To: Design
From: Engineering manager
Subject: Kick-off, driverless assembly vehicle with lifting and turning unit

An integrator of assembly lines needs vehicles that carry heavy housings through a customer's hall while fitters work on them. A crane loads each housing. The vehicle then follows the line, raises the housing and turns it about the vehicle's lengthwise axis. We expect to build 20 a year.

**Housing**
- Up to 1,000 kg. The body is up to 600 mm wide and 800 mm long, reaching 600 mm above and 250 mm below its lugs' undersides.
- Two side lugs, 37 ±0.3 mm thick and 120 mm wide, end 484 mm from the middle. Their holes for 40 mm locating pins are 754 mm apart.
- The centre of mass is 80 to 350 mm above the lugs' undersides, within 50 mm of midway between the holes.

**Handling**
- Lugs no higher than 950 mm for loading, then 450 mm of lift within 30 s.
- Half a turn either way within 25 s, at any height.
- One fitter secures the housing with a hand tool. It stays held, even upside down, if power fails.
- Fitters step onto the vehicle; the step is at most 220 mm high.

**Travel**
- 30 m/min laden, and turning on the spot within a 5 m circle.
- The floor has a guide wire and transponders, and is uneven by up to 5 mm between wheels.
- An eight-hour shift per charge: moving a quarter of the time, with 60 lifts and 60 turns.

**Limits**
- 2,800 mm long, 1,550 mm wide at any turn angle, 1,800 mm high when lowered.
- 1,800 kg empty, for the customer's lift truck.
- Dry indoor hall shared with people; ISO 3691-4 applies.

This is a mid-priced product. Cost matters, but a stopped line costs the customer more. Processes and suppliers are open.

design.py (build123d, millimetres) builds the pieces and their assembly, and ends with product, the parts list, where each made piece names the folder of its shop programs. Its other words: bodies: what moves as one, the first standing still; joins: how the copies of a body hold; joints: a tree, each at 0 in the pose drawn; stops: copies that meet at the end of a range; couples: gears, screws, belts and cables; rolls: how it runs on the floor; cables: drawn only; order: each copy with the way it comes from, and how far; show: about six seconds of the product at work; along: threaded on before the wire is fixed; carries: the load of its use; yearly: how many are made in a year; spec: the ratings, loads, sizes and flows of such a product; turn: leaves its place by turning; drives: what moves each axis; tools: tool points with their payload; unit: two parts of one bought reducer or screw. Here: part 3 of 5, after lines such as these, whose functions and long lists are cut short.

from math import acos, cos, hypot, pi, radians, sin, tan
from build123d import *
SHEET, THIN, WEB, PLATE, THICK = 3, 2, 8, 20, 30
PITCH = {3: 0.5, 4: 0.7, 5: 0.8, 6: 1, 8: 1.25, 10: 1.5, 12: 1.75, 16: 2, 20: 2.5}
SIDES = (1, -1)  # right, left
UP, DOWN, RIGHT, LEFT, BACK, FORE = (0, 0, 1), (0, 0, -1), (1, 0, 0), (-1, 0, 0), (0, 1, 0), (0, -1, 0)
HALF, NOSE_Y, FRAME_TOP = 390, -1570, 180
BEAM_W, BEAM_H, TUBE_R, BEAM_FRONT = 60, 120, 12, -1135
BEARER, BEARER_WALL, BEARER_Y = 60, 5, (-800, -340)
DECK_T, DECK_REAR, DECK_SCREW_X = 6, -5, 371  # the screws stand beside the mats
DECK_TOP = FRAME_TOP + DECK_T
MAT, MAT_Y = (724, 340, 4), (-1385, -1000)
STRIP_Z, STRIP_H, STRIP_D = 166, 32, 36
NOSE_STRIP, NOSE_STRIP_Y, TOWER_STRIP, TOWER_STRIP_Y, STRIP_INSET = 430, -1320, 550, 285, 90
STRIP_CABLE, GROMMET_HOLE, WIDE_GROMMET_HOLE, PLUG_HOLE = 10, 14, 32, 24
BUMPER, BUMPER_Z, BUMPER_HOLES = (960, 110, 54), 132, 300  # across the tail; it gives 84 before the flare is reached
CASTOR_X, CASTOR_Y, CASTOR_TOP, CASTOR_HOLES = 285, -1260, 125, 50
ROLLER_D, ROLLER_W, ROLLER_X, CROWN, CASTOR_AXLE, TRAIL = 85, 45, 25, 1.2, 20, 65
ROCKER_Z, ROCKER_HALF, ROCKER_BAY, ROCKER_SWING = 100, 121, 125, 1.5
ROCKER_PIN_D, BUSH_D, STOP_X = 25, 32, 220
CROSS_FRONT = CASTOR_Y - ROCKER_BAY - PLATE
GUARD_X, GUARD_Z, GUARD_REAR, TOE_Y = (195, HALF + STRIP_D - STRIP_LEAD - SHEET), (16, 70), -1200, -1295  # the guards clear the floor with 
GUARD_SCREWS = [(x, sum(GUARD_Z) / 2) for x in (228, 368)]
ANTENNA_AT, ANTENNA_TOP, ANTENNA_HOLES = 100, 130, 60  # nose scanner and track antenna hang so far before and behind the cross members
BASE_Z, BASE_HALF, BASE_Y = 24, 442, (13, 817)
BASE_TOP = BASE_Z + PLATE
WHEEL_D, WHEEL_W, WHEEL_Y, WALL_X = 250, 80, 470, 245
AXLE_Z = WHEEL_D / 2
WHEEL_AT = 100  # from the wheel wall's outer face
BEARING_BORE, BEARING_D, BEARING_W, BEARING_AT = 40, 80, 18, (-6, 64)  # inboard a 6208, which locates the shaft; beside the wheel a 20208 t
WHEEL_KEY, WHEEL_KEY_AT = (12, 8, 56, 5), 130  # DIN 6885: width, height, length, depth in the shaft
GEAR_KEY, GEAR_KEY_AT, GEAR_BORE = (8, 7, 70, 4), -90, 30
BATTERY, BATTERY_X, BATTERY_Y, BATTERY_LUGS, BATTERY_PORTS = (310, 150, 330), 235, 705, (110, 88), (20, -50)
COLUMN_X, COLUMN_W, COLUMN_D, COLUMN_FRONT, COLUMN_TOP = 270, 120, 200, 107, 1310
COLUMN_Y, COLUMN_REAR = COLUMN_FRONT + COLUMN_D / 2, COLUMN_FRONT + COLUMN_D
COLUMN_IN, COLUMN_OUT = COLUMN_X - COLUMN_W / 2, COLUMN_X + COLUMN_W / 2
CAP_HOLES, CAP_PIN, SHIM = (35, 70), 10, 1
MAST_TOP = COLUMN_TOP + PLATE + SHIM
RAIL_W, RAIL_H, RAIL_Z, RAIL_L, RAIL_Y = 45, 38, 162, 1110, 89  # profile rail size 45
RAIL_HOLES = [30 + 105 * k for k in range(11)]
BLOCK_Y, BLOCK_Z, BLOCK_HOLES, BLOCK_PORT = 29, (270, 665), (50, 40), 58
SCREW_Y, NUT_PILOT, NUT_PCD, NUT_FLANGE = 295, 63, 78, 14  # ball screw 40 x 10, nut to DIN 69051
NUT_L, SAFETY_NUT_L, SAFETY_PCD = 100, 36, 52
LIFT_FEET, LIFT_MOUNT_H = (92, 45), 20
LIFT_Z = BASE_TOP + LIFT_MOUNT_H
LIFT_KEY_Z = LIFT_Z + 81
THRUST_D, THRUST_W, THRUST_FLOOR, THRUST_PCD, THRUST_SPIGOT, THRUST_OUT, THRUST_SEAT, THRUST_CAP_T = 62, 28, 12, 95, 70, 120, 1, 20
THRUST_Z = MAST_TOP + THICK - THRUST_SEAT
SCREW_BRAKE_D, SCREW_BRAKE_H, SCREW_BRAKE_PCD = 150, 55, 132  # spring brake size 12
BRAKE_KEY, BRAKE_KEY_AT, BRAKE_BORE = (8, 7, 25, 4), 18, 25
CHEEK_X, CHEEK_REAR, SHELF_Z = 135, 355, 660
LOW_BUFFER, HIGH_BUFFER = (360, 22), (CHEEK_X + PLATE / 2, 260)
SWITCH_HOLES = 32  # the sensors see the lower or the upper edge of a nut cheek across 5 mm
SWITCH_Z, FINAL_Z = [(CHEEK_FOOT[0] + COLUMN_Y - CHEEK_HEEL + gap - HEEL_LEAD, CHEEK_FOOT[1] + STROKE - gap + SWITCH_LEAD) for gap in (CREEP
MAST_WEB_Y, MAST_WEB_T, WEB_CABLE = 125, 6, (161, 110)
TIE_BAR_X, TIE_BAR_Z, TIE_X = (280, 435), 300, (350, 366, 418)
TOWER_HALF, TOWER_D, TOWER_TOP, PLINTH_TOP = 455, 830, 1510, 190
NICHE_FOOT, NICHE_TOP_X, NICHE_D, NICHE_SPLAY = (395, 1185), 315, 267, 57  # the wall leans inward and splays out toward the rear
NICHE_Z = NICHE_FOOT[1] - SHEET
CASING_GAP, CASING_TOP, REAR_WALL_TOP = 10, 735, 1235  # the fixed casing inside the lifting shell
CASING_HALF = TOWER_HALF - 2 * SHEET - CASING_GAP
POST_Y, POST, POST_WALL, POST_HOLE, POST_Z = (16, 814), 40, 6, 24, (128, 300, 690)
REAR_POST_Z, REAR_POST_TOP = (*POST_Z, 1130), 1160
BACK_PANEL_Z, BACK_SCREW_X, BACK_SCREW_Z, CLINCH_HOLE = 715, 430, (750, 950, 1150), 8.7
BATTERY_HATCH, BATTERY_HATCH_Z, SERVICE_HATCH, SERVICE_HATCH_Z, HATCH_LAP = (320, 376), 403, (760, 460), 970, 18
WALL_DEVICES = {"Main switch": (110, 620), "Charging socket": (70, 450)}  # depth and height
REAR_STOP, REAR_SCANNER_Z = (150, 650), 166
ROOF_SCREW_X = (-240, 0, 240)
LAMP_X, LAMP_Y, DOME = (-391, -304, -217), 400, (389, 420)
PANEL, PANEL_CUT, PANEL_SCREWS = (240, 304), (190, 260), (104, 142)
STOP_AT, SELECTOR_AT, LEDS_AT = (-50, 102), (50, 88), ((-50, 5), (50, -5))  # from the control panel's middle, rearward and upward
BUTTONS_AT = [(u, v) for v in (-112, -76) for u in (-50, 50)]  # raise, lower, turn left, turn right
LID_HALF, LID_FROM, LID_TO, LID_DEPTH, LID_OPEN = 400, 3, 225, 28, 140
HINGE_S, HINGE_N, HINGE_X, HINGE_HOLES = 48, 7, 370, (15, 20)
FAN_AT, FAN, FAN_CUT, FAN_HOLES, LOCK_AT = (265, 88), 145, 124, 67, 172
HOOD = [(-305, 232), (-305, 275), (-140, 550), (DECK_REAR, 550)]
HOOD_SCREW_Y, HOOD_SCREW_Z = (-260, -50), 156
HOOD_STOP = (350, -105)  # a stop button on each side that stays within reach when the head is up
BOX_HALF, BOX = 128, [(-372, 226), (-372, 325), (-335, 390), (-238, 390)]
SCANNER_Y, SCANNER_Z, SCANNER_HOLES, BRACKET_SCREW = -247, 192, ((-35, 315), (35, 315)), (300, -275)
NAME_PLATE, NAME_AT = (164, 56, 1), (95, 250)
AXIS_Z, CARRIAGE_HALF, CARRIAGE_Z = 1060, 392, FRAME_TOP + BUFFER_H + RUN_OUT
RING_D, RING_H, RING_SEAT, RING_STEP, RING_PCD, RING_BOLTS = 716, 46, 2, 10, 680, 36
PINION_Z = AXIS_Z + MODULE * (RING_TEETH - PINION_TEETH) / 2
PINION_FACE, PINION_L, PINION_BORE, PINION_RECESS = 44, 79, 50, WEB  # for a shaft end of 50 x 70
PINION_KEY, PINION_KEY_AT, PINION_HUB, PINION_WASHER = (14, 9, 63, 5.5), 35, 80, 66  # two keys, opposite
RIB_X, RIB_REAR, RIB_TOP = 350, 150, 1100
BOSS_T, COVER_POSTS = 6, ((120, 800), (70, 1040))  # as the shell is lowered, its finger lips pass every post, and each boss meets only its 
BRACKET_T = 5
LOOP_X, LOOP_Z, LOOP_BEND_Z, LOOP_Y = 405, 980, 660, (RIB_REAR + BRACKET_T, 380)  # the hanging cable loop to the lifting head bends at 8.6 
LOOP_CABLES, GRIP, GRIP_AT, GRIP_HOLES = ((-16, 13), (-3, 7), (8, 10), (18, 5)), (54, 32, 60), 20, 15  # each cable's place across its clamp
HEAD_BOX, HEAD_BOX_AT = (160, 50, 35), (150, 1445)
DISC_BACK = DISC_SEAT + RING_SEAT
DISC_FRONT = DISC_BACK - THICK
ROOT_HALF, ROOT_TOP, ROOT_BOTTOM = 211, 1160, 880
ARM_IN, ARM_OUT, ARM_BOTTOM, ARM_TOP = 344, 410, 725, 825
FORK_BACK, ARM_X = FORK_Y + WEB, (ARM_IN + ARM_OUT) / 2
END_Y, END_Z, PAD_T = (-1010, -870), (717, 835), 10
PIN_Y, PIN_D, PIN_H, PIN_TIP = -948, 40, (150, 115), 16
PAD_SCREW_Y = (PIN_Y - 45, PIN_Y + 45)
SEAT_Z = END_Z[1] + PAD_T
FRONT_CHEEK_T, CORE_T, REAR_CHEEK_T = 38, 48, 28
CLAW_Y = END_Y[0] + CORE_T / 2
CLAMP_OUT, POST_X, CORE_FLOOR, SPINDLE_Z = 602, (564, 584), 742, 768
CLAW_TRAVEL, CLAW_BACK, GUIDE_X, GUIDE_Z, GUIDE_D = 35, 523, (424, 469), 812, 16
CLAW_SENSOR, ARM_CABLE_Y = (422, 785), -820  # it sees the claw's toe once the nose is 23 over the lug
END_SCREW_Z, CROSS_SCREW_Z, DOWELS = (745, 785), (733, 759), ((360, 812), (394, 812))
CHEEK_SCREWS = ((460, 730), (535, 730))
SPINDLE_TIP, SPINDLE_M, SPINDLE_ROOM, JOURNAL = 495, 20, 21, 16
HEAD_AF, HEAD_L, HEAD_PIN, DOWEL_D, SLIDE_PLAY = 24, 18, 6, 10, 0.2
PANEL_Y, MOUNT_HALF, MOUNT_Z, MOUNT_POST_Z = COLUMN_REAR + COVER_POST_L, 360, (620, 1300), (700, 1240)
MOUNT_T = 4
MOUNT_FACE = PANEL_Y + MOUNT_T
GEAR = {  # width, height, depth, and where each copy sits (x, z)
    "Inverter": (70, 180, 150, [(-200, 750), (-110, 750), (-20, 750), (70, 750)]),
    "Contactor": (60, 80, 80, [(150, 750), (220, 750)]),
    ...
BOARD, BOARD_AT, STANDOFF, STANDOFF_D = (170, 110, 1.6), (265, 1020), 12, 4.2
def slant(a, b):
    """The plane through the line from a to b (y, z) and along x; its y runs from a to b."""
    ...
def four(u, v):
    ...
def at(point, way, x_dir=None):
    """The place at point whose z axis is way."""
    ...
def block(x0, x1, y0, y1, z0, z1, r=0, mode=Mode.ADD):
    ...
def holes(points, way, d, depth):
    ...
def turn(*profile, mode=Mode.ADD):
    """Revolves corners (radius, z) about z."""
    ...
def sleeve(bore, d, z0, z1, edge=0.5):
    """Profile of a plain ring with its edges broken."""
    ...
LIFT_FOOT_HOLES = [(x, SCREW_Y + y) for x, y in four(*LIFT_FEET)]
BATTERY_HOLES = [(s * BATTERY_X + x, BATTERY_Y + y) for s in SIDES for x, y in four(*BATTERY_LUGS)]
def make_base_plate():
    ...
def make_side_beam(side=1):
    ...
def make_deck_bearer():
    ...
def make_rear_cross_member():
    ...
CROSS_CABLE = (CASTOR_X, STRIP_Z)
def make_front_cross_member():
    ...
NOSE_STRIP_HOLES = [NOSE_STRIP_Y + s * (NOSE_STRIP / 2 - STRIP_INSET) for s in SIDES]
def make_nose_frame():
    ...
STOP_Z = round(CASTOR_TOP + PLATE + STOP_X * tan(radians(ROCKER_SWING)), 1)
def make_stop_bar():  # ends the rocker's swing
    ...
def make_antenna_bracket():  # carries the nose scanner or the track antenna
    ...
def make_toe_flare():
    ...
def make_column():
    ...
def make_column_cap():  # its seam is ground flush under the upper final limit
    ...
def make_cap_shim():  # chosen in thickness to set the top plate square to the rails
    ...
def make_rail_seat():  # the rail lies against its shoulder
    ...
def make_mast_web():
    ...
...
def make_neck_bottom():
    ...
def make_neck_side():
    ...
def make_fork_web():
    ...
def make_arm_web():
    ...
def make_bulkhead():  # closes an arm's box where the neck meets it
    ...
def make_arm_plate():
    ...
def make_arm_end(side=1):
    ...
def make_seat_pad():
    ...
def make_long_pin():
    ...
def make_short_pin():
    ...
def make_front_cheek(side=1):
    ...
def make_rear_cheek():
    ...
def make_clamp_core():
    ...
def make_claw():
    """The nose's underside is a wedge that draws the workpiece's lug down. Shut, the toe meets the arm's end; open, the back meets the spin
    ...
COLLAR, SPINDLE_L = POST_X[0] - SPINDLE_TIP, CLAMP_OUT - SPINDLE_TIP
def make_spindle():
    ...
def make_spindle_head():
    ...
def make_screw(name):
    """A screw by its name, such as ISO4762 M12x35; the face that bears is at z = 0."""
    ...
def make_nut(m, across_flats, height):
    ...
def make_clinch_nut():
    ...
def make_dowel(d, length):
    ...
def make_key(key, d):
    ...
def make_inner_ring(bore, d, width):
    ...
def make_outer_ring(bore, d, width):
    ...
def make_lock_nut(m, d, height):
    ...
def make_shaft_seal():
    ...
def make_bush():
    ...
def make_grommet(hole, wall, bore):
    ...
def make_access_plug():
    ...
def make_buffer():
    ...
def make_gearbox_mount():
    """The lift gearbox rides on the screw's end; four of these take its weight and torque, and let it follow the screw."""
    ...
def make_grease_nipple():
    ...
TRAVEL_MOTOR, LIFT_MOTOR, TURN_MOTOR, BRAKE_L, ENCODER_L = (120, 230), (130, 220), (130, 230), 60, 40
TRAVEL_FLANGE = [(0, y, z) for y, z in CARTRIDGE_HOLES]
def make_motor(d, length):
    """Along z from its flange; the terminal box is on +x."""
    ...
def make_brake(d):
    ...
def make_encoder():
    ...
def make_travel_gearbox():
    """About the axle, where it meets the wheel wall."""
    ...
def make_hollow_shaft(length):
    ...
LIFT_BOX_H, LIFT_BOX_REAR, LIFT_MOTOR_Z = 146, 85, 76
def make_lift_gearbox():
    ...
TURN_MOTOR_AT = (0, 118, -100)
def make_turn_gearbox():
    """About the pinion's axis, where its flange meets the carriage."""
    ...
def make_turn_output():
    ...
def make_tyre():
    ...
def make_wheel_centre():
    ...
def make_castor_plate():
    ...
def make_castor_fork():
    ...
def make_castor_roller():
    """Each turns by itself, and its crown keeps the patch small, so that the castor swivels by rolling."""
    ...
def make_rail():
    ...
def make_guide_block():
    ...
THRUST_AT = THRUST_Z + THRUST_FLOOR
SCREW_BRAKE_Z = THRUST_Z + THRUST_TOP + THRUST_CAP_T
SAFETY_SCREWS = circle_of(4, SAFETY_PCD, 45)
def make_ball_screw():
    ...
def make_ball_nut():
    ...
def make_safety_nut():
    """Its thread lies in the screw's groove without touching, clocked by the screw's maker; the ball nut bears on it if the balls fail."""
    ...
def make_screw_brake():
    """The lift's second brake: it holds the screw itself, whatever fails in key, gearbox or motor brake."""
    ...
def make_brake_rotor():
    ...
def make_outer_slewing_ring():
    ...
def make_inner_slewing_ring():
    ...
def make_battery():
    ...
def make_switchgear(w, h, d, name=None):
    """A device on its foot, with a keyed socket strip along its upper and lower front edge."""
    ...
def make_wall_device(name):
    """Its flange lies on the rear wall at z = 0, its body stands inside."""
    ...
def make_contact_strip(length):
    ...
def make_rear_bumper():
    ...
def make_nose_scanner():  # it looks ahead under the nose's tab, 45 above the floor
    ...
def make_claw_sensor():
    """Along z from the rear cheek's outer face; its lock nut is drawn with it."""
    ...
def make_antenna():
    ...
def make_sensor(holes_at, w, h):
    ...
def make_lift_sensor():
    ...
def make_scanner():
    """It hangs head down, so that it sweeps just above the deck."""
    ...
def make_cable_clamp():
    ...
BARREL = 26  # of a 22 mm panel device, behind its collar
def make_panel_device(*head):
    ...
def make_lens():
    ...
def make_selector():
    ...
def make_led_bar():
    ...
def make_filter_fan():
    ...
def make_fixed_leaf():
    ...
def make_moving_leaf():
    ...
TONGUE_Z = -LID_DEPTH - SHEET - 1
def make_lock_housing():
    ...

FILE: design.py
def make_lock_insert():
    with BuildPart() as p:
        turn((0, TONGUE_Z), (9, TONGUE_Z), (9, -BARREL - 0.05), (7, -BARREL - 0.05), (7, 0.05), (9, 0.05), (9, 8), (6, 11), (6, 26), (0, 26))
        block(-7, 7, -24, 24, 24, 36, 6)  # a T-handle, which two fingers hook under to lift the lid
        block(-1, 1, -3.5, 3.5, 18, 36, mode=Mode.SUBTRACT)  # it turns only with its key, since the lid guards lift and pinion
        block(-4, 4, -4, 4, TONGUE_Z - 2.9, TONGUE_Z)
        holes([(0, 0, TONGUE_Z - 3)], UP, 6, 11)
    return p.part


def make_lock_tongue():
    with BuildPart() as p:
        block(-60, 10, -10, 10, TONGUE_Z - 3, TONGUE_Z, 6)
        block(-4.02, 4.02, -4.02, 4.02, TONGUE_Z - 3, TONGUE_Z, mode=Mode.SUBTRACT)
    return p.part


# ---------------------------------------------------------------- places

SCREWS = {  # those in drives, guides, ring, castors, clamps and lock go in with thread lock
    "Ring screw": "ISO4762 M12x65", "Fixture screw": "ISO4762 M16x50", "Rail screw": "ISO4762 M12x35", "Block screw": "ISO4762 M12x30",
    "Flange bolt": "ISO4017 M12x30", "Cartridge screw": "ISO4762 M10x50", "Cap screw": "ISO4762 M6x20", "End bolt": "ISO4017 M12x30",
    "Foot screw": "ISO4762 M10x25", "Nut screw": "ISO4762 M8x25", "Top plate screw": "ISO4762 M12x45", "Thrust screw": "ISO4762 M8x70",
    "Castor screw": "ISO4762 M10x40", "Guard screw": "ISO7380 M8x20", "Deck screw": "ISO10642 M6x16", "Hood screw": "ISO7380 M6x12",
    "Casing screw": "ISO7380 M6x10", "Plinth screw": "ISO7380 M6x25", "Nose screw": "ISO7380 M6x16", "Strip screw": "ISO7380 M6x12",
    "Scanner screw": "ISO7380 M6x12", "Battery screw": "ISO4762 M8x20", "Sensor screw": "ISO4762 M5x10", "Device screw": "ISO4762 M4x8",
    "Board screw": "ISO7045 M3x6", "Mounting screw": "ISO7380 M8x16", "Shell screw": "ISO7380 M8x16", "Back screw": "ISO7380 M6x10",
    "Panel screw": "ISO7380 M3x6", "Hinge screw": "ISO7380 M4x8", "Lid screw": "ISO7380 M4x6", "Fan screw": "ISO7380 M4x10", "Tongue screw": "ISO7380 M6x8",
    "Loop screw": "ISO4762 M5x16", "Head box screw": "ISO4762 M4x8", "End screw": "ISO4762 M12x45", "Cross screw": "ISO4762 M12x70",
    "Cheek screw": "ISO4762 M10x90", "Pad screw": "ISO10642 M8x20", "Pinion screw": "ISO10642 M12x30",
    "Bracket screw": "ISO4762 M10x40", "Safety nut screw": "ISO4762 M5x45", "Brake screw": "ISO4762 M6x70", "Hatch screw": "ISO7380 M5x10",
}


def swung(s):
    """Half a turn about z for what stands on the left."""
    return Rot(0, 0, 0 if s > 0 else 180)


def facing(s, x, y, z):
    """A place on a side face, with z pointing outward."""
    return at((s * x, y, z), (s, 0, 0))


def mirrored(s, v):
    return Vector(s * v.X, v.Y, v.Z)


OVER = Rot(180, 0, 0)  # a screw that goes in from the far side
AXLES = [at((s * WALL_X, WHEEL_Y, AXLE_Z), (s, 0, 0), UP) for s in SIDES]
TRAVEL_BOXES = [Pos(s * (WALL_X - PLATE), WHEEL_Y, AXLE_Z) * swung(s) for s in SIDES]
TRAVEL_MOTORS = [at((box * Pos(-65, 0, 105)).position, UP, BACK) for box in TRAVEL_BOXES]
LIFT_MOTOR_PLACE = at((0, SCREW_Y + LIFT_BOX_REAR, LIFT_Z + LIFT_MOTOR_Z), BACK, UP)
TURN_MOTOR_PLACE = Pos(0, THICK, PINION_Z) * at(TURN_MOTOR_AT, DOWN, RIGHT)
RING = at((0, RING_SEAT, AXIS_Z), FORE, RIGHT)
PINION = at((0, THICK, PINION_Z), FORE, DOWN)
SHAFT_ENDS = [a * Pos(0, 0, HUB_END) for a in AXLES] + [at((0, CROSS_FRONT, ROCKER_Z), FORE)]
CASTORS = [Pos(s * CASTOR_X, CASTOR_Y, 0) for s in SIDES]
ROCKER_PIN_PLACE = at((0, CASTOR_Y + ROCKER_BAY + PLATE, ROCKER_Z), FORE)
SWITCHES, FINAL_LIMITS = [[at((s * COLUMN_IN, COLUMN_Y, z), (-s, 0, 0), BACK) for s, z in zip(SIDES, heights)] for heights in (SWITCH_Z, FINAL_Z[::-1])]
HANGERS = [Pos(0, CROSS_FRONT - ANTENNA_AT, ANTENNA_TOP), Pos(0, BEAM_FRONT + PLATE + ANTENNA_AT, ANTENNA_TOP) * swung(-1)]  # nose scanner, track antenna
WALL = lambda x, z: at((x, BASE_Y[1], z), BACK, RIGHT)
REAR_SCANNER, REAR_BUMPER = Pos(0, BASE_Y[1], REAR_SCANNER_Z) * swung(-1), Pos(0, TOWER_D, BUMPER_Z) * swung(-1)
SCREW_BRAKE = Pos(0, SCREW_Y, SCREW_BRAKE_Z)
HOOD_STOPS = [Pos(s * HOOD_STOP[0], HOOD_STOP[1], HOOD[2][1]) for s in SIDES]
READER = at((0, BEARER_Y[0], FRAME_TOP - BEARER), DOWN, RIGHT)
MOUNT = lambda x, z: at((x, MOUNT_FACE, z), BACK, LEFT)
NOSE_STRIPS = [Pos(s * HALF, NOSE_STRIP_Y, STRIP_Z) * Rot(0, 0, s * 90) for s in SIDES]
TOWER_STRIPS = [Pos(s * TOWER_HALF, TOWER_STRIP_Y, STRIP_Z) * Rot(0, 0, s * 90) for s in SIDES]
PLINTH_SCREWS = [facing(s, TOWER_HALF, y, POST_Z[0]) for s in SIDES for y in POST_HOLE_Y] + [at((s * POST_HOLE_X, TOWER_D, POST_Z[0]), BACK) for s in SIDES]
NICHE_WAYS = [mirrored(s, NICHE_WALL.z_dir) for s in SIDES]


def in_niche(s, u, v, out, flipped=False):
    """A place on the right or left niche's wall, with z pointing outward; flat pieces lie flipped on the left."""
    point, way = NICHE_WALL.from_local_coords((u, v, out)), NICHE_WALL.z_dir * (s if flipped else 1)
    return at(mirrored(s, point), mirrored(s, way), mirrored(s, NICHE_WALL.x_dir))


def on_panels(*spots):
    return [in_niche(s, u, v, THIN) for s in SIDES for u, v in spots]


LAMPS = [Pos(x, LAMP_Y, TOWER_TOP) for x in LAMP_X]
HINGE = HINGE_PLANE.location
LID = HINGE * Rot(LID_OPEN, 0, 0)
LOCK = LID * Pos(0, LOCK_AT, -HINGE_N)
NECK_TOP = slant((FORK_BACK, ARM_TOP), (DISC_FRONT, ROOT_TOP))
NECK_BOTTOM = slant((FORK_BACK, NECK_LOW), (DISC_FRONT, ROOT_BOTTOM))
NECK_WAYS = [Vector(s * (NECK_HALF - ROOT_HALF), -NECK_RUN).normalized() for s in SIDES]
NECK_SIDES = [at((s * ROOT_HALF, DISC_FRONT, 0), (way.Y, -way.X, 0), way) * Pos(0, 0, -WEB * (s > 0)) for s, way in zip(SIDES, NECK_WAYS)]
CLAMPS = [Pos(0, CLAW_Y, 0) * swung(s) for s in SIDES]
SPINDLES = [at((s * SPINDLE_TIP, CLAW_Y, SPINDLE_Z), (s, 0, 0), UP) for s in SIDES]
CHEEK_FACE = END_Y[0] - FRONT_CHEEK_T

if __name__ == "__main__":
    screw = {name: make_screw(size) for name, size in SCREWS.items()}
    cover_post, buffer, panel_nut = make_cover_post(), make_buffer(), make_turned(sleeve(22, 28, -6, 0))
    bearing, thrust = (BEARING_BORE, BEARING_D, BEARING_W), (30, THRUST_D, THRUST_W)
    gear_key, encoder = make_key(GEAR_KEY, GEAR_BORE), make_encoder()

    def each(piece, places):
        return [place * piece for place in places]

    def switchgear(name):
        return each(make_switchgear(*GEAR[name][:3], name), [MOUNT(*spot) for spot in GEAR[name][3]])

    assembly = Compound(children=[
        Pos(0, 0, BASE_Z) * make_base_plate(),  # Base plate-1
        *each(make_column(), [Pos(s * COLUMN_X, COLUMN_Y) * swung(s) for s in SIDES]),  # Column
        *each(make_column_cap(), [Pos(s * COLUMN_X, COLUMN_Y, COLUMN_TOP) for s in SIDES]),  # Column cap
        *each(make_rail_seat(), [at((s * COLUMN_X, COLUMN_FRONT, RAIL_Z + RAIL_L * (s > 0)), FORE, (0, 0, -s)) for s in SIDES]),  # Rail seat
        Pos(0, MAST_WEB_Y, 0) * make_mast_web(),  # Mast web-1
        *each(make_wheel_wall(), [at((x, WHEEL_Y, AXLE_Z), RIGHT, BACK) for x in (WALL_X - PLATE, -WALL_X)]),  # Wheel wall
        Pos(HALF - BEAM_W / 2, 0, FRAME_TOP - BEAM_H / 2) * make_side_beam(1),  # Right beam-1
        Pos(BEAM_W / 2 - HALF, 0, FRAME_TOP - BEAM_H / 2) * make_side_beam(-1),  # Left beam-1
        *each(make_deck_bearer(), [Pos(0, y, FRAME_TOP - BEARER / 2) for y in BEARER_Y]),  # Deck bearer
        Pos(0, BEAM_FRONT + PLATE, 0) * make_rear_cross_member(),  # Rear cross member-1
        Pos(0, CROSS_FRONT + PLATE, 0) * make_front_cross_member(),  # Front cross member-1
        Pos(0, NOSE_Y, 0) * make_nose_frame(),  # Nose frame-1
        *each(make_stop_bar(), [Pos(s * (STOP_X - PLATE / 2), CASTOR_Y, STOP_Z) for s in SIDES]),  # Stop bar
        *each(make_antenna_bracket(), HANGERS),  # Antenna bracket
        *each(make_toe_flare(), [Pos(s * HALF, TOE_Y, 0) * swung(s) for s in SIDES]),  # Toe flare
        *each(make_corner_post(), [Pos(s * CASING_HALF, POST_Y[0]) * Rot(0, 0, 45 + 45 * s) for s in SIDES]),  # Corner post
        *each(make_rear_post(), [Pos(s * CASING_HALF, POST_Y[1]) * Rot(0, 0, 225 - 45 * s) for s in SIDES]),  # Rear post
        *each(cover_post, [at((x, COLUMN_REAR, z), BACK) for x, z in MOUNT_SCREWS]),  # Cover post
        Pos(LOOP_X, LOOP_Y[1], LOOP_Z) * make_fixed_loop_bracket(),  # Fixed loop bracket-1
        *each(make_tie_bar(), [Pos(0, COLUMN_REAR + BRACKET_T / 2, TIE_BAR_Z) * swung(s) for s in SIDES]),  # Tie bar

        Pos(0, CASTOR_Y, CASTOR_TOP) * make_rocker(),  # Rocker-1
        *each(make_rocker_lug(), [at((0, CASTOR_Y + y, ROCKER_Z), FORE, RIGHT) for y in (ROCKER_HALF, PLATE - ROCKER_HALF)]),  # Rocker lug
        *each(make_bush(), [at((0, CASTOR_Y + s * ROCKER_HALF, ROCKER_Z), (0, -s, 0)) for s in SIDES]),  # Rocker bush
        ROCKER_PIN_PLACE * make_rocker_pin(),  # Rocker pin-1
        *each(make_castor_plate(), CASTORS),  # Castor plate
        *each(make_castor_fork(), CASTORS),  # Castor fork
        *each(make_castor_roller(), [c * at((s * ROLLER_X, TRAIL, ROLLER_D / 2), RIGHT) for c in CASTORS for s in SIDES]),  # Castor rollers
        *each(screw["Castor screw"], [Pos(x, CASTOR_Y + y, CASTOR_TOP + PLATE) for x, y in CASTOR_SCREWS]),  # Castor screw
        *each(make_nut(10, 16, 8.4), [at((x, CASTOR_Y + y, CASTOR_TOP - 10), DOWN) for x, y in CASTOR_SCREWS]),  # Castor nut
        Pos(0, CROSS_FRONT, 0) * make_castor_guard(1),  # Right guard-1
        Pos(0, CROSS_FRONT, 0) * make_castor_guard(-1),  # Left guard-1
        *each(make_guard_washer(), [at((s * GUARD_SCREWS[0][0], CROSS_FRONT - SHEET, GUARD_SCREWS[0][1]), FORE) for s in SIDES]),  # Guard washer
        *each(screw["Guard screw"], [at((s * x, CROSS_FRONT - SHEET - t, z), FORE) for s in SIDES for (x, z), t in zip(GUARD_SCREWS, (WASHER_T, 0))]),  # Guard screw
        *each(make_contact_strip(NOSE_STRIP), NOSE_STRIPS),  # Nose strip
        HANGERS[0] * make_nose_scanner(),  # Nose scanner-1
        HANGERS[1] * make_antenna(),  # Track antenna-1
        *each(screw["Nose screw"], [at((s * (HALF - WEB), y, STRIP_Z), (-s, 0, 0)) for s in SIDES for y in NOSE_STRIP_HOLES]),  # Nose screw
        *each(screw["Nose screw"], [p * Pos(s * ANTENNA_HOLES, 0, DECK_T) for p in HANGERS for s in SIDES]),  # Nose screw
        READER * make_sensor(ANTENNA_HOLES, 90, 70),  # Transponder reader-1
        *each(make_lift_sensor(), SWITCHES),  # Limit switch
        *each(make_lift_sensor(), FINAL_LIMITS),  # Final limit sensor
        *each(screw["Sensor screw"], [p * Pos(s * u, 0, SHEET) for p, u in ((READER, ANTENNA_HOLES), *[(w, SWITCH_HOLES) for w in SWITCHES + FINAL_LIMITS]) for s in SIDES]),  # Sensor screw

        *each(make_cartridge(), AXLES),  # Cartridge
        *each(make_bearing_cap(), AXLES),  # Bearing cap
        *each(make_wheel_shaft(), AXLES),  # Wheel shaft
        *each(make_inner_spacer(), AXLES),  # Inner spacer
        *each(make_outer_spacer(), AXLES),  # Outer spacer
        *each(make_inner_ring(*bearing), [a * Pos(0, 0, BEARING_AT[0]) for a in AXLES]),  # Wheel bearing inner
        *each(make_outer_ring(*bearing), [a * Pos(0, 0, BEARING_AT[0]) for a in AXLES]),  # Wheel bearing outer
        *each(make_inner_ring(*bearing), [a * Pos(0, 0, BEARING_AT[1]) for a in AXLES]),  # Wheel roller bearing inner

        *each(make_outer_ring(*bearing), [a * Pos(0, 0, BEARING_AT[1]) for a in AXLES]),  # Wheel roller bearing outer
        *each(make_lock_nut(35, 52, 8), [a * Pos(0, 0, BEARING_AT[0] - 8) for a in AXLES]),  # Wheel lock nut
        *each(make_shaft_seal(), [a * Pos(0, 0, CAP_END - 8) for a in AXLES]),  # Shaft seal
        *each(screw["Cap screw"], [a * Pos(x, y, CAP_END) for a in AXLES for x, y in CAP_SCREWS]),  # Cap screw
        *each(screw["Cartridge screw"], [a * Pos(x, y, 15) for a in AXLES for x, y in CARTRIDGE_HOLES]),  # Cartridge screw
        *each(make_key(WHEEL_KEY, BEARING_BORE), [a * Pos(0, 0, WHEEL_KEY_AT) for a in AXLES]),  # Wheel key
        *each(gear_key, [a * Pos(0, 0, GEAR_KEY_AT) for a in AXLES] + [Pos(0, SCREW_Y, LIFT_KEY_Z)]),  # Gearbox key
        *each(make_wheel_centre(), [a * Pos(0, 0, WHEEL_AT) for a in AXLES]),  # Wheel centre
        *each(make_tyre(), [a * Pos(0, 0, WHEEL_AT) for a in AXLES]),  # Tyre
        *each(make_end_washer(), SHAFT_ENDS),  # End washer
        *each(make_turned(sleeve(13, 19.5, WASHER_T, WASHER_T + 2, 0.2)), SHAFT_ENDS),  # Lock washer
        *each(screw["End bolt"], [p * Pos(0, 0, WASHER_T + 2) for p in SHAFT_ENDS]),  # End bolt
        *each(make_travel_gearbox(), TRAVEL_BOXES),  # Travel gearbox
        *each(make_hollow_shaft(128), [a * Pos(0, 0, SHAFT_START) for a in AXLES]),  # Travel output
        *each(make_motor(*TRAVEL_MOTOR), TRAVEL_MOTORS),  # Travel motor
        *each(make_brake(TRAVEL_MOTOR[0]), [m * Pos(0, 0, TRAVEL_MOTOR[1]) for m in TRAVEL_MOTORS]),  # Travel brake
        *each(encoder, [m * Pos(0, 0, TRAVEL_MOTOR[1] + BRAKE_L) for m in TRAVEL_MOTORS]),  # Travel encoder

        *each(make_rail(), [Pos(s * COLUMN_X, RAIL_Y, RAIL_Z) for s in SIDES]),  # Rail
        *each(screw["Rail screw"], [at((s * COLUMN_X, RAIL_Y - RAIL_H + 17, RAIL_Z + z), FORE) for s in SIDES for z in RAIL_HOLES]),  # Rail screw
        *each(buffer, [Pos(s * LOW_BUFFER[0], LOW_BUFFER[1], FRAME_TOP) for s in SIDES] + [Pos(s * HIGH_BUFFER[0], HIGH_BUFFER[1], MAST_TOP) * OVER for s in SIDES]),  # Buffer
        *each(make_gearbox_mount(), [Pos(x, y, BASE_TOP) for x, y in LIFT_FOOT_HOLES]),  # Gearbox mount
        Pos(0, SCREW_Y, LIFT_Z) * make_lift_gearbox(),  # Lift gearbox-1
        Pos(0, SCREW_Y, LIFT_Z + 16.05) * make_hollow_shaft(LIFT_BOX_H - 16),  # Lift output-1
        LIFT_MOTOR_PLACE * make_motor(*LIFT_MOTOR),  # Lift motor-1
        LIFT_MOTOR_PLACE * Pos(0, 0, LIFT_MOTOR[1]) * make_brake(LIFT_MOTOR[0]),  # Lift brake-1
        LIFT_MOTOR_PLACE * Pos(0, 0, LIFT_MOTOR[1] + BRAKE_L) * encoder,  # Lift encoder-1
        *each(screw["Foot screw"], [Pos(x, y, LIFT_Z + 15) for x, y in LIFT_FOOT_HOLES]),  # Foot screw
        Pos(0, SCREW_Y, 0) * make_ball_screw(),  # Ball screw-1
        Pos(0, SCREW_Y, NUT_Z) * make_ball_nut(),  # Ball nut-1
        Pos(0, SCREW_Y, NUT_Z) * make_safety_nut(),  # Safety nut-1
        *each(screw["Safety nut screw"], [at((x, SCREW_Y + y, NUT_Z - NUT_L - SAFETY_NUT_L), DOWN) for x, y in SAFETY_SCREWS]),  # Safety nut screw
        *each(screw["Nut screw"], [at((x, SCREW_Y + y, NUT_Z - NUT_FLANGE), DOWN) for x, y in NUT_SCREWS]),  # Nut screw
        *each(make_cap_shim(), [Pos(s * COLUMN_X, COLUMN_Y, MAST_TOP - SHIM) for s in SIDES]),  # Cap shim
        Pos(0, 0, MAST_TOP) * make_top_plate(),  # Top plate-1
        *each(screw["Top plate screw"], [Pos(x, y, MAST_TOP + THICK) for x, y in TOP_PLATE_SCREWS]),  # Top plate screw
        *each(make_turned(sleeve(6, CAP_PIN + 0.08, -45, 0, 0.8)), [Pos(x, y, MAST_TOP + THICK) for x, y in TOP_PLATE_PINS]),  # Top plate pin
        Pos(0, SCREW_Y, THRUST_Z) * make_thrust_housing(),  # Thrust housing-1
        Pos(0, SCREW_Y, THRUST_AT) * make_inner_ring(*thrust),  # Thrust bearing inner-1
        Pos(0, SCREW_Y, THRUST_AT) * make_outer_ring(*thrust),  # Thrust bearing outer-1
        Pos(0, SCREW_Y, THRUST_AT + THRUST_W) * make_lock_nut(30, 45, 14),  # Screw lock nut-1
        Pos(0, SCREW_Y, THRUST_Z + THRUST_TOP) * make_thrust_cap(),  # Thrust cap-1
        *each(screw["Thrust screw"], [Pos(x, SCREW_Y + y, SCREW_BRAKE_Z - 9) for x, y in THRUST_SCREWS]),  # Thrust screw
        SCREW_BRAKE * Pos(0, 0, BRAKE_KEY_AT) * make_key(BRAKE_KEY, BRAKE_BORE),  # Brake key-1
        SCREW_BRAKE * make_screw_brake(),  # Screw brake-1
        SCREW_BRAKE * make_brake_rotor(),  # Brake rotor-1
        *each(screw["Brake screw"], [SCREW_BRAKE * Pos(x, y, SCREW_BRAKE_H) for x, y in SCREW_BRAKE_HOLES]),  # Brake screw

        Pos(0, 0, AXIS_Z) * make_carriage_plate(),  # Carriage plate-1
        *each(make_rib(), [Pos(s * (RIB_X + PLATE / 2), 0, 0) for s in SIDES]),  # Rib
        *each(make_nut_cheek(), [Pos(s * (CHEEK_X + PLATE / 2), 0, 0) for s in SIDES]),  # Nut cheek
        Pos(0, SCREW_Y, SHELF_Z) * make_nut_shelf(),  # Nut shelf-1
        *each(cover_post, [facing(s, RIB_X + PLATE, y, z) for s in SIDES for y, z in COVER_POSTS]),  # Cover post
        Pos(LOOP_X, RIB_REAR, LOOP_Z) * make_moving_loop_bracket(),  # Moving loop bracket-1
        *each(make_guide_block(), [Pos(x, BLOCK_Y, z) * Rot(0, 180 * (z == BLOCK_Z[1]), 0) for x, z in BLOCKS]),  # Guide block
        *each(screw["Block screw"], [at((x, 13, z), FORE) for x, z in BLOCK_SCREWS]),  # Block screw
        *each(screw["Bracket screw"], [at((x, 11, z), FORE) for x, z in CHEEK_BOLTS]),  # Bracket screw
        *each(make_grease_nipple(), [at((x, 13, z), FORE) for x, z in NIPPLES]),  # Grease nipple
        at((0, 0, AXIS_Z), BACK) * make_grommet(ACCESS_HOLE, THICK, 17),  # Ring grommet-1
        RING * make_outer_slewing_ring(),  # Outer ring-1
        RING * make_inner_slewing_ring(),  # Inner ring-1
        *each(screw["Ring screw"], [RING * Pos(x, y, RING_H) for x, y in RING_SCREWS]),  # Ring screw
        *each(screw["Fixture screw"], [RING * Pos(x, y, RING_STEP + 17) * OVER for x, y in INNER_SCREWS]),  # Fixture screw
        *each(make_access_plug(), [at((x, THICK, AXIS_Z + z), BACK) for x, z in INNER_SCREWS]),  # Access plug
        Pos(0, THICK, PINION_Z) * make_turn_gearbox(),  # Turn gearbox-1
        PINION * make_turn_output(),  # Turn output-1
        TURN_MOTOR_PLACE * make_motor(*TURN_MOTOR),  # Turn motor-1
        TURN_MOTOR_PLACE * Pos(0, 0, TURN_MOTOR[1]) * make_brake(TURN_MOTOR[0]),  # Turn brake-1
        TURN_MOTOR_PLACE * Pos(0, 0, TURN_MOTOR[1] + BRAKE_L) * encoder,  # Turn encoder-1
        *each(make_key(PINION_KEY, PINION_BORE), [PINION * Pos(0, 0, PINION_KEY_AT) * swung(s) for s in SIDES]),  # Pinion key
        PINION * make_pinion(),  # Pinion-1
        PINION * Pos(0, 0, PINION_L - PINION_RECESS) * make_pinion_washer(),  # Pinion washer-1
        PINION * Pos(0, 0, PINION_L) * screw["Pinion screw"],  # Pinion screw-1
        *each(screw["Flange bolt"], [at((x, THICK + 12, PINION_Z + z), BACK) for x, z in FLANGE_SCREWS]),  # Flange bolt

        at((0, DISC_BACK, AXIS_Z), BACK, RIGHT) * make_fixture_plate(),  # Fixture plate-1
        NECK_TOP.location * make_neck_top(),  # Neck top-1
        NECK_BOTTOM.location * make_neck_bottom(),  # Neck bottom-1
        *each(make_neck_side(), NECK_SIDES),  # Neck side
        Pos(0, 0, ARM_BOTTOM) * make_fork_web(),  # Fork web-1
        *each(make_arm_web(), [Pos(s * (ARM_OUT - WEB / 2), 0, 0) for s in SIDES]),  # Arm web
        *each(make_arm_plate(), [Pos(0, 0, z) * Rot(0, 90 - 90 * s, 0) for s in SIDES for z in (ARM_BOTTOM + WEB / 2, ARM_TOP - WEB / 2)]),  # Arm plate
        *each(make_bulkhead(), [Pos(0, FORK_BACK - WEB / 2, 0) * swung(s) for s in SIDES]),  # Bulkhead
        Location() * make_arm_end(1),  # Right arm end-1
        Location() * make_arm_end(-1),  # Left arm end-1
        *each(make_seat_pad(), [Pos(s * ARM_X, PIN_Y, END_Z[1]) for s in SIDES]),  # Seat pad
        *each(screw["Pad screw"], [Pos(s * ARM_X, y, SEAT_Z) for s in SIDES for y in PAD_SCREW_Y]),  # Pad screw
        Pos(ARM_X, PIN_Y, SEAT_Z) * make_long_pin(),  # Long pin-1
        Pos(-ARM_X, PIN_Y, SEAT_Z) * make_short_pin(),  # Short pin-1
        Pos(0, END_Y[0], 0) * make_front_cheek(1),  # Right cheek-1
        Pos(0, END_Y[0], 0) * make_front_cheek(-1),  # Left cheek-1
        *each(make_rear_cheek(), [Pos(0, PIN_Y, 0) * swung(s) for s in SIDES]),  # Rear cheek
        *each(make_clamp_core(), CLAMPS),  # Clamp core
        *each(make_claw(), CLAMPS),  # Claw
        *each(make_spindle(), SPINDLES),  # Spindle
        *each(make_spindle_head(), [p * Pos(0, 0, SPINDLE_L - HEAD_L / 2) for p in SPINDLES]),  # Spindle head
        *each(make_turned(sleeve(3.6, HEAD_PIN + 0.08, 0, HEAD_AF, 0.4)), [p * at((0, -HEAD_AF / 2, SPINDLE_L - HEAD_L / 2), BACK) for p in SPINDLES]),  # Head pin
        *each(make_dowel(GUIDE_D + 0.02, 100), [at((s * x, CHEEK_FACE + 8, GUIDE_Z), BACK) for s in SIDES for x in GUIDE_X]),  # Guide pin
        *each(make_claw_sensor(), [at((s * CLAW_SENSOR[0], PIN_Y + REAR_CHEEK_T / 2, CLAW_SENSOR[1]), BACK, UP) for s in SIDES]),  # Claw sensor
        *each(make_grommet(GROMMET_HOLE, WEB, 5.2), [facing(s, ARM_OUT - WEB, ARM_CABLE_Y, CLAW_SENSOR[1]) for s in SIDES]),  # Arm grommet
        *each(make_dowel(DOWEL_D, 32), [at((s * x, END_Y[0] - 17, z), BACK) for s in SIDES for x, z in DOWELS]),  # Clamp dowel
        *each(screw["Cheek screw"], [at((s * x, CHEEK_FACE + 11, z), FORE) for s in SIDES for x, z in CHEEK_SCREWS]),  # Cheek screw
        *each(screw["End screw"], [at((s * ARM_X, CHEEK_FACE + 13, z), FORE) for s in SIDES for z in END_SCREW_Z]),  # End screw
        *each(screw["Cross screw"], [at((s * (ARM_IN + 13), PIN_Y, z), (-s, 0, 0)) for s in SIDES for z in CROSS_SCREW_Z]),  # Cross screw

        *each(make_battery(), [Pos(s * BATTERY_X, BATTERY_Y, BASE_TOP) for s in SIDES]),  # Battery
        *each(screw["Battery screw"], [Pos(x, y, BASE_TOP + 6) for x, y in BATTERY_HOLES]),  # Battery screw
        Pos(0, PANEL_Y, 0) * make_mounting_plate(),  # Mounting plate-1
        *each(screw["Mounting screw"], [MOUNT(x, z) for x, z in MOUNT_SCREWS]),  # Mounting screw
        *switchgear("Inverter"),  # Inverter
        *switchgear("Contactor"),  # Contactor
        *switchgear("Precharge unit"),  # Precharge unit
        *switchgear("Braking resistor"),  # Braking resistor
        *switchgear("Fuse block"),  # Fuse block
        *switchgear("Converter"),  # Converter
        *switchgear("Vehicle controller"),  # Vehicle controller
        *switchgear("Safety controller"),  # Safety controller
        *switchgear("Circuit breaker"),  # Circuit breaker
        *switchgear("Radio"),  # Radio
        *switchgear("Terminal strip"),  # Terminal strip
        *each(screw["Device screw"], [MOUNT(x, z) * Pos(0, 0, SHEET) for x, z in GEAR_SCREWS]),  # Device screw
        *each(make_turned(sleeve(3, STANDOFF_D, 0, STANDOFF, 0.1)), [MOUNT(x, z) * Pos(0, 0, -MOUNT_T) for x, z in BOARD_SCREWS]),  # Standoff
        MOUNT(*BOARD_AT) * Pos(0, 0, STANDOFF - MOUNT_T) * make_relay_board(),  # Relay board-1
        *each(screw["Board screw"], [MOUNT(x, z) * Pos(0, 0, STANDOFF - MOUNT_T + BOARD[2]) for x, z in BOARD_SCREWS]),  # Board screw
        *each(make_cable_clamp(), [Pos(LOOP_X, y, LOOP_Z) for y in LOOP_Y[::-1]]),  # Cable clamp
        *each(screw["Loop screw"], [at((LOOP_X, y - BRACKET_T, LOOP_Z + s * GRIP_HOLES), FORE) for y in LOOP_Y[::-1] for s in SIDES]),  # Loop screw
        at((HEAD_BOX_AT[0], THICK, HEAD_BOX_AT[1]), BACK, LEFT) * make_switchgear(*HEAD_BOX),  # Head box-1
        *each(screw["Head box screw"], [at((x, THICK + SHEET, z), BACK) for x, z in HEAD_BOX_SCREWS]),  # Head box screw

        *each(make_casing_side(), [Pos(x, 0, 0) for x in (CASING_HALF, -CASING_HALF - SHEET)]),  # Casing side
        Pos(0, POST_Y[1], 0) * make_casing_back(),  # Casing back-1
        *each(make_battery_hatch(), [Pos(s * BATTERY_X, BASE_Y[1], BATTERY_HATCH_Z) for s in SIDES]),  # Battery hatch
        Pos(0, BASE_Y[1], SERVICE_HATCH_Z) * make_service_hatch(),  # Service hatch-1
        WALL(0, WALL_DEVICES["Main switch"][1]) * make_wall_device("Main switch"),  # Main switch-1
        WALL(0, WALL_DEVICES["Charging socket"][1]) * make_wall_device("Charging socket"),  # Charging socket-1
        *each(screw["Hatch screw"], [WALL(x, z) * Pos(0, 0, t) for spots, t in ((HATCH_SCREWS, THIN), (WALL_SCREWS, 4)) for x, z in spots]),  # Hatch screw
        *each(make_grommet(GROMMET_HOLE, SHEET, 5.2), [facing(s, CASING_HALF, TOWER_STRIP_Y, STRIP_Z) for s in SIDES] + [at((0, POST_Y[1], BUMPER_Z), BACK)]),  # Grommet
        *each(make_grommet(WIDE_GROMMET_HOLE, DECK_T, 22), [at((s * WEB_CABLE[0], MAST_WEB_Y, WEB_CABLE[1]), BACK) for s in SIDES] + [Pos(*SCANNER_CABLE, FRAME_TOP)]),  # Wide grommet
        at((CROSS_CABLE[0], CROSS_FRONT, CROSS_CABLE[1]), BACK) * make_grommet(GROMMET_HOLE, PLATE, 8),  # Long grommet-1
        *each(screw["Casing screw"], [facing(s, CASING_HALF + SHEET, y, z) for s in SIDES for y in POST_HOLE_Y for z in POST_Z[1:]]),  # Casing screw
        *each(screw["Casing screw"], [WALL(s * POST_HOLE_X, z) for s in SIDES for z in REAR_POST_Z[1:]]),  # Casing screw
        Pos(TOWER_HALF, 0, 0) * Rot(0, 0, 90) * make_side_plinth(1),  # Right plinth-1
        Pos(-TOWER_HALF, 0, 0) * Rot(0, 0, -90) * make_side_plinth(-1),  # Left plinth-1
        Location() * make_front_plinth(1),  # Right plinth front-1
        Location() * make_front_plinth(-1),  # Left plinth front-1
        Pos(0, TOWER_D, 0) * Rot(0, 0, 180) * make_back_plinth(),  # Back plinth-1
        *each(make_plinth_spacer(), [p * Pos(0, 0, -SHEET - CASING_GAP) for p in PLINTH_SCREWS]),  # Plinth spacer
        *each(screw["Plinth screw"], PLINTH_SCREWS),  # Plinth screw
        *each(make_contact_strip(TOWER_STRIP), TOWER_STRIPS),  # Tower strip
        *each(screw["Strip screw"], [p * at((x, SHEET, 0), BACK) for p in TOWER_STRIPS for x in TOWER_STRIP_HOLES]),  # Strip screw
        REAR_BUMPER * make_rear_bumper(),  # Rear bumper-1
        *each(screw["Strip screw"], [REAR_BUMPER * at((s * BUMPER_HOLES, SHEET, 0), BACK) for s in SIDES]),  # Strip screw
        *each(make_side_skirt(), [Pos(s * (TOWER_HALF + SKIRT_OUT), TOWER_D / 2, 0) * Rot(0, 0, s * 90) for s in SIDES]),  # Side skirt
        *each(make_front_skirt(), [Pos(s * (HALF + 1 + FRONT_SKIRT_L / 2), -SKIRT_OUT, 0) for s in SIDES]),  # Front skirt
        Pos(0, TOWER_D + SKIRT_OUT - SHEET, 0) * make_back_skirt(),  # Back skirt-1

        Pos(0, 0, FRAME_TOP) * make_front_deck(),  # Front deck-1
        Pos(0, 0, FRAME_TOP) * make_rear_deck(),  # Rear deck-1
        *each(screw["Deck screw"], [Pos(x, y, DECK_TOP) for x, y in FRONT_DECK_SCREWS + REAR_DECK_SCREWS]),  # Deck screw
        *each(make_mat(), [Pos(0, y, DECK_TOP) for y in MAT_Y]),  # Mat
        Pos(0, SCANNER_Y, DECK_TOP) * make_scanner_bracket(),  # Scanner bracket-1
        *each(make_scanner(), [Pos(0, SCANNER_Y, SCANNER_Z), REAR_SCANNER]),  # Laser scanner
        *each(screw["Scanner screw"], [at((x, SCANNER_Y + SHEET, z), BACK) for x, z in SCANNER_HOLES]),  # Scanner screw
        *each(screw["Scanner screw"], [Pos(s * BRACKET_SCREW[0], BRACKET_SCREW[1], DECK_TOP + SHEET) for s in SIDES]),  # Scanner screw
        *each(screw["Scanner screw"], [at((x, POST_Y[1], z), FORE) for x, z in REAR_SCANNER_HOLES]),  # Scanner screw
        Location() * make_hood(),  # Hood-1
        *each(make_hood_side(), [Pos(x, 0, 0) for x in (HALF, -HALF - SHEET)]),  # Hood side
        Location() * make_scanner_box(),  # Scanner box-1
        *each(make_scanner_box_side(), [Pos(x, 0, 0) for x in (BOX_HALF, -BOX_HALF - SHEET)]),  # Scanner box side
        WINDOW_PLANE.location * Pos(0, 0, -SHEET - THIN) * make_scanner_window(),  # Scanner window-1
        HOOD_SLOPE.location * Pos(*NAME_AT) * make_name_plate(),  # Name plate-1
        *each(screw["Hood screw"], [facing(s, HALF + SHEET, y, HOOD_SCREW_Z) for s in SIDES for y in HOOD_SCREW_Y]),  # Hood screw

        Location() * make_side_cover(1),  # Right cover-1
        Location() * make_side_cover(-1),  # Left cover-1
        Location() * make_roof(),  # Roof-1
        *each(make_niche_floor(), [Pos(0, 0, NICHE_Z + SHEET / 2) * Rot(0, 90 - 90 * s, 0) for s in SIDES]),  # Niche floor
        *each(make_niche_wall(), [in_niche(s, 0, 0, -SHEET / 2, True) for s in SIDES]),  # Niche wall
        *each(make_niche_back(), [Pos(0, NICHE_D + SHEET / 2, 0) * swung(s) for s in SIDES]),  # Niche back
        HINGE * Pos(0, LID_TO, -HINGE_N - LID_DEPTH) * make_lid_rest(),  # Lid rest-1
        *each(screw["Shell screw"], [Pos(x, THICK / 2, TOWER_TOP) for x in ROOF_SCREW_X] + [facing(s, TOWER_HALF, y, z) for s in SIDES for y, z in COVER_POSTS]),  # Shell screw
        *each(make_cover_boss(), [facing(s, TOWER_HALF - SHEET - BOSS_T, y, z) for s in SIDES for y, z in COVER_POSTS]),  # Cover boss
        Pos(0, TOWER_D, 0) * make_back_panel(),  # Back panel-1
        *each(screw["Back screw"], [at((s * BACK_SCREW_X, TOWER_D + THIN, z), BACK) for s in SIDES for z in BACK_SCREW_Z]),  # Back screw
        *each(make_clinch_nut(), [at((s * BACK_SCREW_X, TOWER_D - SHEET, z), FORE) for s in SIDES for z in BACK_SCREW_Z]),  # Clinch nut
        *each(make_finger_lip(), [Pos(s * (TOWER_HALF - SHEET), TOWER_D / 2, 0) * Rot(0, 0, s * 90) for s in SIDES]),  # Finger lip
        *each(make_control_panel(), [in_niche(s, 0, 0, THIN / 2, True) for s in SIDES]),  # Control panel
        *each(screw["Panel screw"], on_panels(*four(*PANEL_SCREWS))),  # Panel screw
        *each(make_panel_device((15, 0), (15, 14), (12, 14), (12, 22), (22, 22), (22, 30), (17, 37), (0, 40)), on_panels(STOP_AT) + [WALL(*REAR_STOP), *HOOD_STOPS]),  # Stop button
        *each(make_selector(), on_panels(SELECTOR_AT)),  # Selector
        *each(make_panel_device((15, 0), (15, 9), (13.5, 11), (12, 11), (12, 9), (0, 9)), on_panels(*BUTTONS_AT)),  # Push button
        *each(make_led_bar(), on_panels(*LEDS_AT)),  # LED bar
        *each(make_panel_device((26, 0), (28, 3), (28, 20), (22, 20), (22, 12), (0, 12)), LAMPS),  # Lamp base
        LAMPS[0] * Pos(0, 0, 20) * make_lens(),  # Red lens-1
        LAMPS[1] * Pos(0, 0, 20) * make_lens(),  # Amber lens-1
        LAMPS[2] * Pos(0, 0, 20) * make_lens(),  # Green lens-1
        Pos(*DOME, TOWER_TOP) * make_panel_device((45, 0), (45, 10), (36, 26), (22, 50), (12, 57), (0, 59)),  # Radio dome-1
        *each(panel_nut, [p * Pos(0, 0, -THIN) for p in on_panels(STOP_AT, SELECTOR_AT, *BUTTONS_AT)]),  # Panel nut
        *each(panel_nut, [p * Pos(0, 0, -SHEET) for p in (*LAMPS, Pos(*DOME, TOWER_TOP))] + [LOCK * Pos(0, 0, -THIN), WALL(*REAR_STOP) * Pos(0, 0, -SHEET), *[p * Pos(0, 0, -SHEET) for p in HOOD_STOPS]]),  # Panel nut
        LID * make_lid(),  # Lid-1
        *each(make_fixed_leaf(), [HINGE * Pos(s * HINGE_X, 0, 0) for s in SIDES]),  # Fixed leaf
        *each(make_moving_leaf(), [LID * Pos(s * HINGE_X, 0, 0) for s in SIDES]),  # Moving leaf
        *each(screw["Hinge screw"], [HINGE * Pos(x, -y, -HINGE_N - SHEET) * OVER for x, y in HINGE_SCREWS]),  # Hinge screw
        *each(screw["Lid screw"], [LID * Pos(x, y, -HINGE_N - THIN) * OVER for x, y in HINGE_SCREWS]),  # Lid screw
        *each(screw["Fan screw"], [LID * Pos(x, y, -HINGE_N - THIN) * OVER for x, y in FAN_SCREWS]),  # Fan screw
        LID * Pos(*FAN_AT, -HINGE_N) * make_filter_fan(),  # Filter fan-1
        LOCK * make_lock_housing(),  # Lock housing-1
        LOCK * make_lock_insert(),  # Lock insert-1
        LOCK * make_lock_tongue(),  # Lock tongue-1
        LOCK * Pos(0, 0, TONGUE_Z - 3) * OVER * screw["Tongue screw"],  # Tongue screw-1
    ])


# ---------------------------------------------------------------- product

YELLOW, BLACK, DARK, GREY = "#e6bf05 paint", "blackened steel", "#26262b plastic", "#8d939c paint"
S235, S355, DC01, C45, CRMO = "mild steel S235", "structural steel S355", "steel DC01", "steel C45", "alloy steel 42CrMo4"


def made(material, finish, *names):
    return {name: {"folder": name.lower().replace(" ", "_"), "material": material, "finish": finish} for name in names}


def bought(what, finish, grams, *threads, material="steel"):
    return {"bought": what, "finish": finish, "material": material, "grams": grams, **({"threads": [t for group in threads for t in group]} if threads else {})}


def threads(points, way, m, depth, male=False, pitch=None):
    return [{"male": male, "d": m, "pitch": pitch or PITCH[m], "from": list(p), "to": list(Vector(p) + Vector(way) * depth)} for p in points]

def n(name, first, last=None):
    """Names of copies: n("Rib", 2) is Rib-1 and Rib-2, n("Rib", 2, 2) the second alone."""
    return [f"{name}-{k}" for k in (range(first, last + 1) if last else range(1, first + 1))]


def one(*names):
    return [f"{name}-1" for name in names]


def half(name, k, count=1):
    """The copies on the right (k = 0) or on the left (k = 1) of a piece that has count on each side."""
    return n(name, k * count + 1, (k + 1) * count)


def put(names, way=None, travel=60):
    """A step of the order; way is a direction, or a list of moves from the place outward."""
    if isinstance(way, list):
        return {"put": names, "path": way}
    return {"put": names, **({"from": [round(v, 5) for v in way], "travel": travel} if way else {})}


def group(name, steps, way, travel=60):
    return [{"group": name, "steps": steps}, put(["@" + name], way, travel)]


def joined(how, a, b):
    return [[x, y, how] for x in a for y in b]


def paired(how, a, b):
    return [[x, y, how] for x, y in zip(a, b)]


def way_of(place):
    return Plane(place).z_dir


O = [(0, 0, 0)]
TRAVEL_UNIT = "helical-bevel gearbox 64:1 with 48 V motor 1.1 kW 3000 rpm, 24 V spring brake 5 Nm and safety encoder"
LIFT_UNIT = "helical-bevel gearbox 10:1 with 48 V motor 1.1 kW 1400 rpm, 24 V spring brake 10 Nm and absolute encoder"
TURN_UNIT = "right-angle planetary gearbox 200:1, 1200 Nm, with 48 V motor 0.75 kW 1400 rpm, 24 V spring brake 5 Nm and absolute encoder"
CASTOR, WHEEL, GUIDEWAY = "low swivel castor with two crowned rollers 85 mm, trail 65, 900 kg", "polyurethane drive wheel 250 x 80, keyed bore 40", "profile rail guide size 45"
BALL_SCREW, SLEWING = "ball screw 40 x 10 with machined ends and matched safety nut", "four-point ball slewing bearing 716, internal gear m6 z86, sealed"
BEARING, THRUST = "ball bearing 6208-2RS 40 x 80 x 18", "double-row angular contact thrust ball bearing 30 x 62 x 28"
ROLLER_BEARING = "barrel roller bearing 20208 40 x 80 x 18"
TORQUE_HINGE, QUARTER_TURN = "torque hinge 50 mm 2 Nm with a stop", "quarter-turn lock with key-locking T-handle for a 22 mm hole"
SPRING_BRAKE = "spring brake size 12, 46 Nm, 24 V 40 W, with release monitoring"
BLACK_SCREWS = ("Fixture screw", "End screw", "Cross screw", "Cheek screw", "Pad screw", "Rail screw", "Block screw", "Bracket screw")
M22 = threads(O, DOWN, 22, 16, True, 1.5)

PIECES = {
    **made(S355, YELLOW, "Base plate", "Column", "Column cap", "Rail seat", "Mast web", "Wheel wall", "Right beam", "Left beam", "Deck bearer", "Rear cross member",
           "Front cross member", "Stop bar", "Rocker", "Rocker lug", "Top plate", "Carriage plate", "Rib", "Nut cheek", "Nut shelf", "Fixture plate", "Neck top",
           "Neck bottom", "Neck side", "Fork web", "Arm web", "Arm plate", "Bulkhead", "Right arm end", "Left arm end", "Nose frame"),
    **made(S235, YELLOW, "Antenna bracket", "Toe flare", "Corner post", "Cover post", "Fixed loop bracket", "Moving loop bracket", "Tie bar", "Front deck", "Rear deck"),
    **made(DC01, YELLOW, "Casing side", "Casing back", "Right plinth", "Left plinth", "Right plinth front", "Left plinth front", "Back plinth", "Hood", "Hood side",
           "Scanner box", "Scanner box side", "Right cover", "Left cover", "Roof", "Niche wall", "Niche floor", "Niche back", "Lid rest", "Back panel", "Lid"),
    **made(DC01, "#3a3a42 paint", "Right guard", "Left guard"),
    **made(DC01, "#141416 paint", "Scanner bracket"),
    **made(C45, BLACK, "Cartridge", "Bearing cap", "Inner spacer", "Outer spacer", "Thrust housing", "Thrust cap", "End washer", "Pinion washer", "Right cheek", "Left cheek",
           "Rear cheek", "Clamp core", "Seat pad", "Spindle head"),
    **made(CRMO, BLACK, "Wheel shaft", "Rocker pin", "Spindle", "Claw", "Pinion", "Long pin", "Short pin"),
    **made("free-cutting steel 11SMnPb30", "zinc steel", "Plinth spacer"),
    **made("brass C360", "brass", "Guard washer"),
    **made("aluminium 5052-H32", "aluminium", "Control panel"),
    **made("aluminium 5052-H32", "#7d7d78 paint", "Name plate"),
    **made("acrylic", "#1c1c22 plastic", "Scanner window"),
    **made("galvanised steel DX51D", "zinc steel", "Mounting plate"),
    **made("rubber NBR", "#585862 plastic", "Mat"),
    **made("rubber NBR", "black rubber", "Side skirt", "Front skirt", "Back skirt"),
    **made("rubber NBR", "#e6bf05 plastic", "Finger lip"),
    **made("FR4", "green", "Relay board"),
    **made(S235, YELLOW, "Rear post", "Cover boss"), **made(DC01, YELLOW, "Battery hatch", "Service hatch"), **made("stainless steel 304", "stainless steel", "Cap shim"),
    **{name: {"bought": size, "finish": "blackened steel" if name in BLACK_SCREWS else "zinc steel"} for name, size in SCREWS.items()},
    "Clamp dowel": {"bought": "ISO2338 10x32"}, "Standoff": {"bought": "STANDOFF M3x12"}, "Clinch nut": {"bought": "CLINCH M6"}, "Castor nut": {"bought": "ISO4032 M10"},
    "Head pin": bought("heavy slotted spring pin ISO 8752 6 x 24", BLACK, 3),
    "Top plate pin": bought("heavy slotted spring pin ISO 8752 10 x 45", BLACK, 17),
    "Grease nipple": bought("grease nipple DIN 71412 A M6", "zinc steel", 3, threads(O, DOWN, 6, 5.5, True)),
    "Guide pin": bought("hardened dowel pin ISO 8734 16 x 100", "steel", 157),
    "Lock washer": bought("wedge lock washer pair M12", "zinc steel", 3),
    "Wheel key": bought("parallel key DIN 6885 12 x 8 x 56", "steel", 40),
    "Gearbox key": bought("parallel key DIN 6885 8 x 7 x 70", "steel", 30),
    "Pinion key": bought("parallel key DIN 6885 14 x 9 x 63", "steel", 59),
    "Brake key": bought("parallel key DIN 6885 8 x 7 x 25", "steel", 10),
    "Rocker bush": bought("flanged plain bush 25 x 32 x 20, bore E6, outside s6", "bronze", 75, material="bronze"),
    "Wheel bearing inner": bought(BEARING, "steel", 170), "Wheel bearing outer": bought(BEARING, "steel", 200),
    "Wheel roller bearing inner": bought(ROLLER_BEARING, "steel", 230), "Wheel roller bearing outer": bought(ROLLER_BEARING, "steel", 160),
    "Thrust bearing inner": bought(THRUST, "steel", 150), "Thrust bearing outer": bought(THRUST, "steel", 170),
    "Wheel lock nut": bought("self-locking shaft nut KM7 M35 x 1.5", "steel", 55, threads(O, UP, 35, 8, pitch=1.5)),
    "Screw lock nut": bought("precision lock nut M30 x 1.5", "steel", 95, threads(O, UP, 30, 14, pitch=1.5)),
    "Shaft seal": bought("radial shaft seal 50 x 68 x 8", "black rubber", 20, material="rubber NBR"),
    "Buffer": bought("polyurethane buffer 50 x 20, 92 Shore A, on a steel plate with M8 stud", "#a8641e plastic", 80, threads(O, DOWN, 8, 8, True), material="polyurethane"),
    "Gearbox mount": bought("rubber-metal mount 40 x 20 with M10 stud and thread", "black rubber", 85, threads(O, DOWN, 10, 10, True),
                            threads([(0, 0, LIFT_MOUNT_H)], DOWN, 10, 13), material="rubber NR on steel"),
    "Grommet": bought("cable grommet for a 14 mm hole", "black rubber", 2, material="rubber NBR"),
    "Wide grommet": bought("cable grommet for a 32 mm hole", "black rubber", 6, material="rubber NBR"),
    "Long grommet": bought("cable bushing for a 14 mm hole, 20 long", "black rubber", 3, material="rubber NBR"),
    "Arm grommet": bought("cable grommet for a 14 mm hole, 8 long", "black rubber", 2, material="rubber NBR"),
    "Ring grommet": bought("cable bushing for a 25 mm hole, 30 long", "black rubber", 10, material="rubber NBR"),
    "Access plug": bought("rubber blanking plug for a 25 mm hole", "black rubber", 4, material="rubber NBR"),
    "Castor plate": bought(CASTOR, "zinc steel", 1900),
    "Castor fork": bought(CASTOR, "zinc steel", 2200), "Castor rollers": bought(CASTOR, "#5a4a36 plastic", 1050, material="polyurethane on steel"),
    "Wheel centre": bought(WHEEL, GREY, 9000, material="cast iron"), "Tyre": bought(WHEEL, "#a8641e plastic", 1400, material="polyurethane"),
    "Travel gearbox": bought(TRAVEL_UNIT, GREY, 11000, threads(TRAVEL_FLANGE, LEFT, 10, 20)), "Travel output": bought(TRAVEL_UNIT, "steel", 850),
    "Travel motor": bought(TRAVEL_UNIT, "#2f4f86 paint", 10500), "Travel brake": bought(TRAVEL_UNIT, "#3a3a42 paint", 2200), "Travel encoder": bought(TRAVEL_UNIT, "aluminium", 250),
    "Lift gearbox": bought(LIFT_UNIT, GREY, 12000), "Lift output": bought(LIFT_UNIT, "steel", 850),
    "Lift motor": bought(LIFT_UNIT, "#2f4f86 paint", 12000), "Lift brake": bought(LIFT_UNIT, "#3a3a42 paint", 3000), "Lift encoder": bought(LIFT_UNIT, "aluminium", 300),
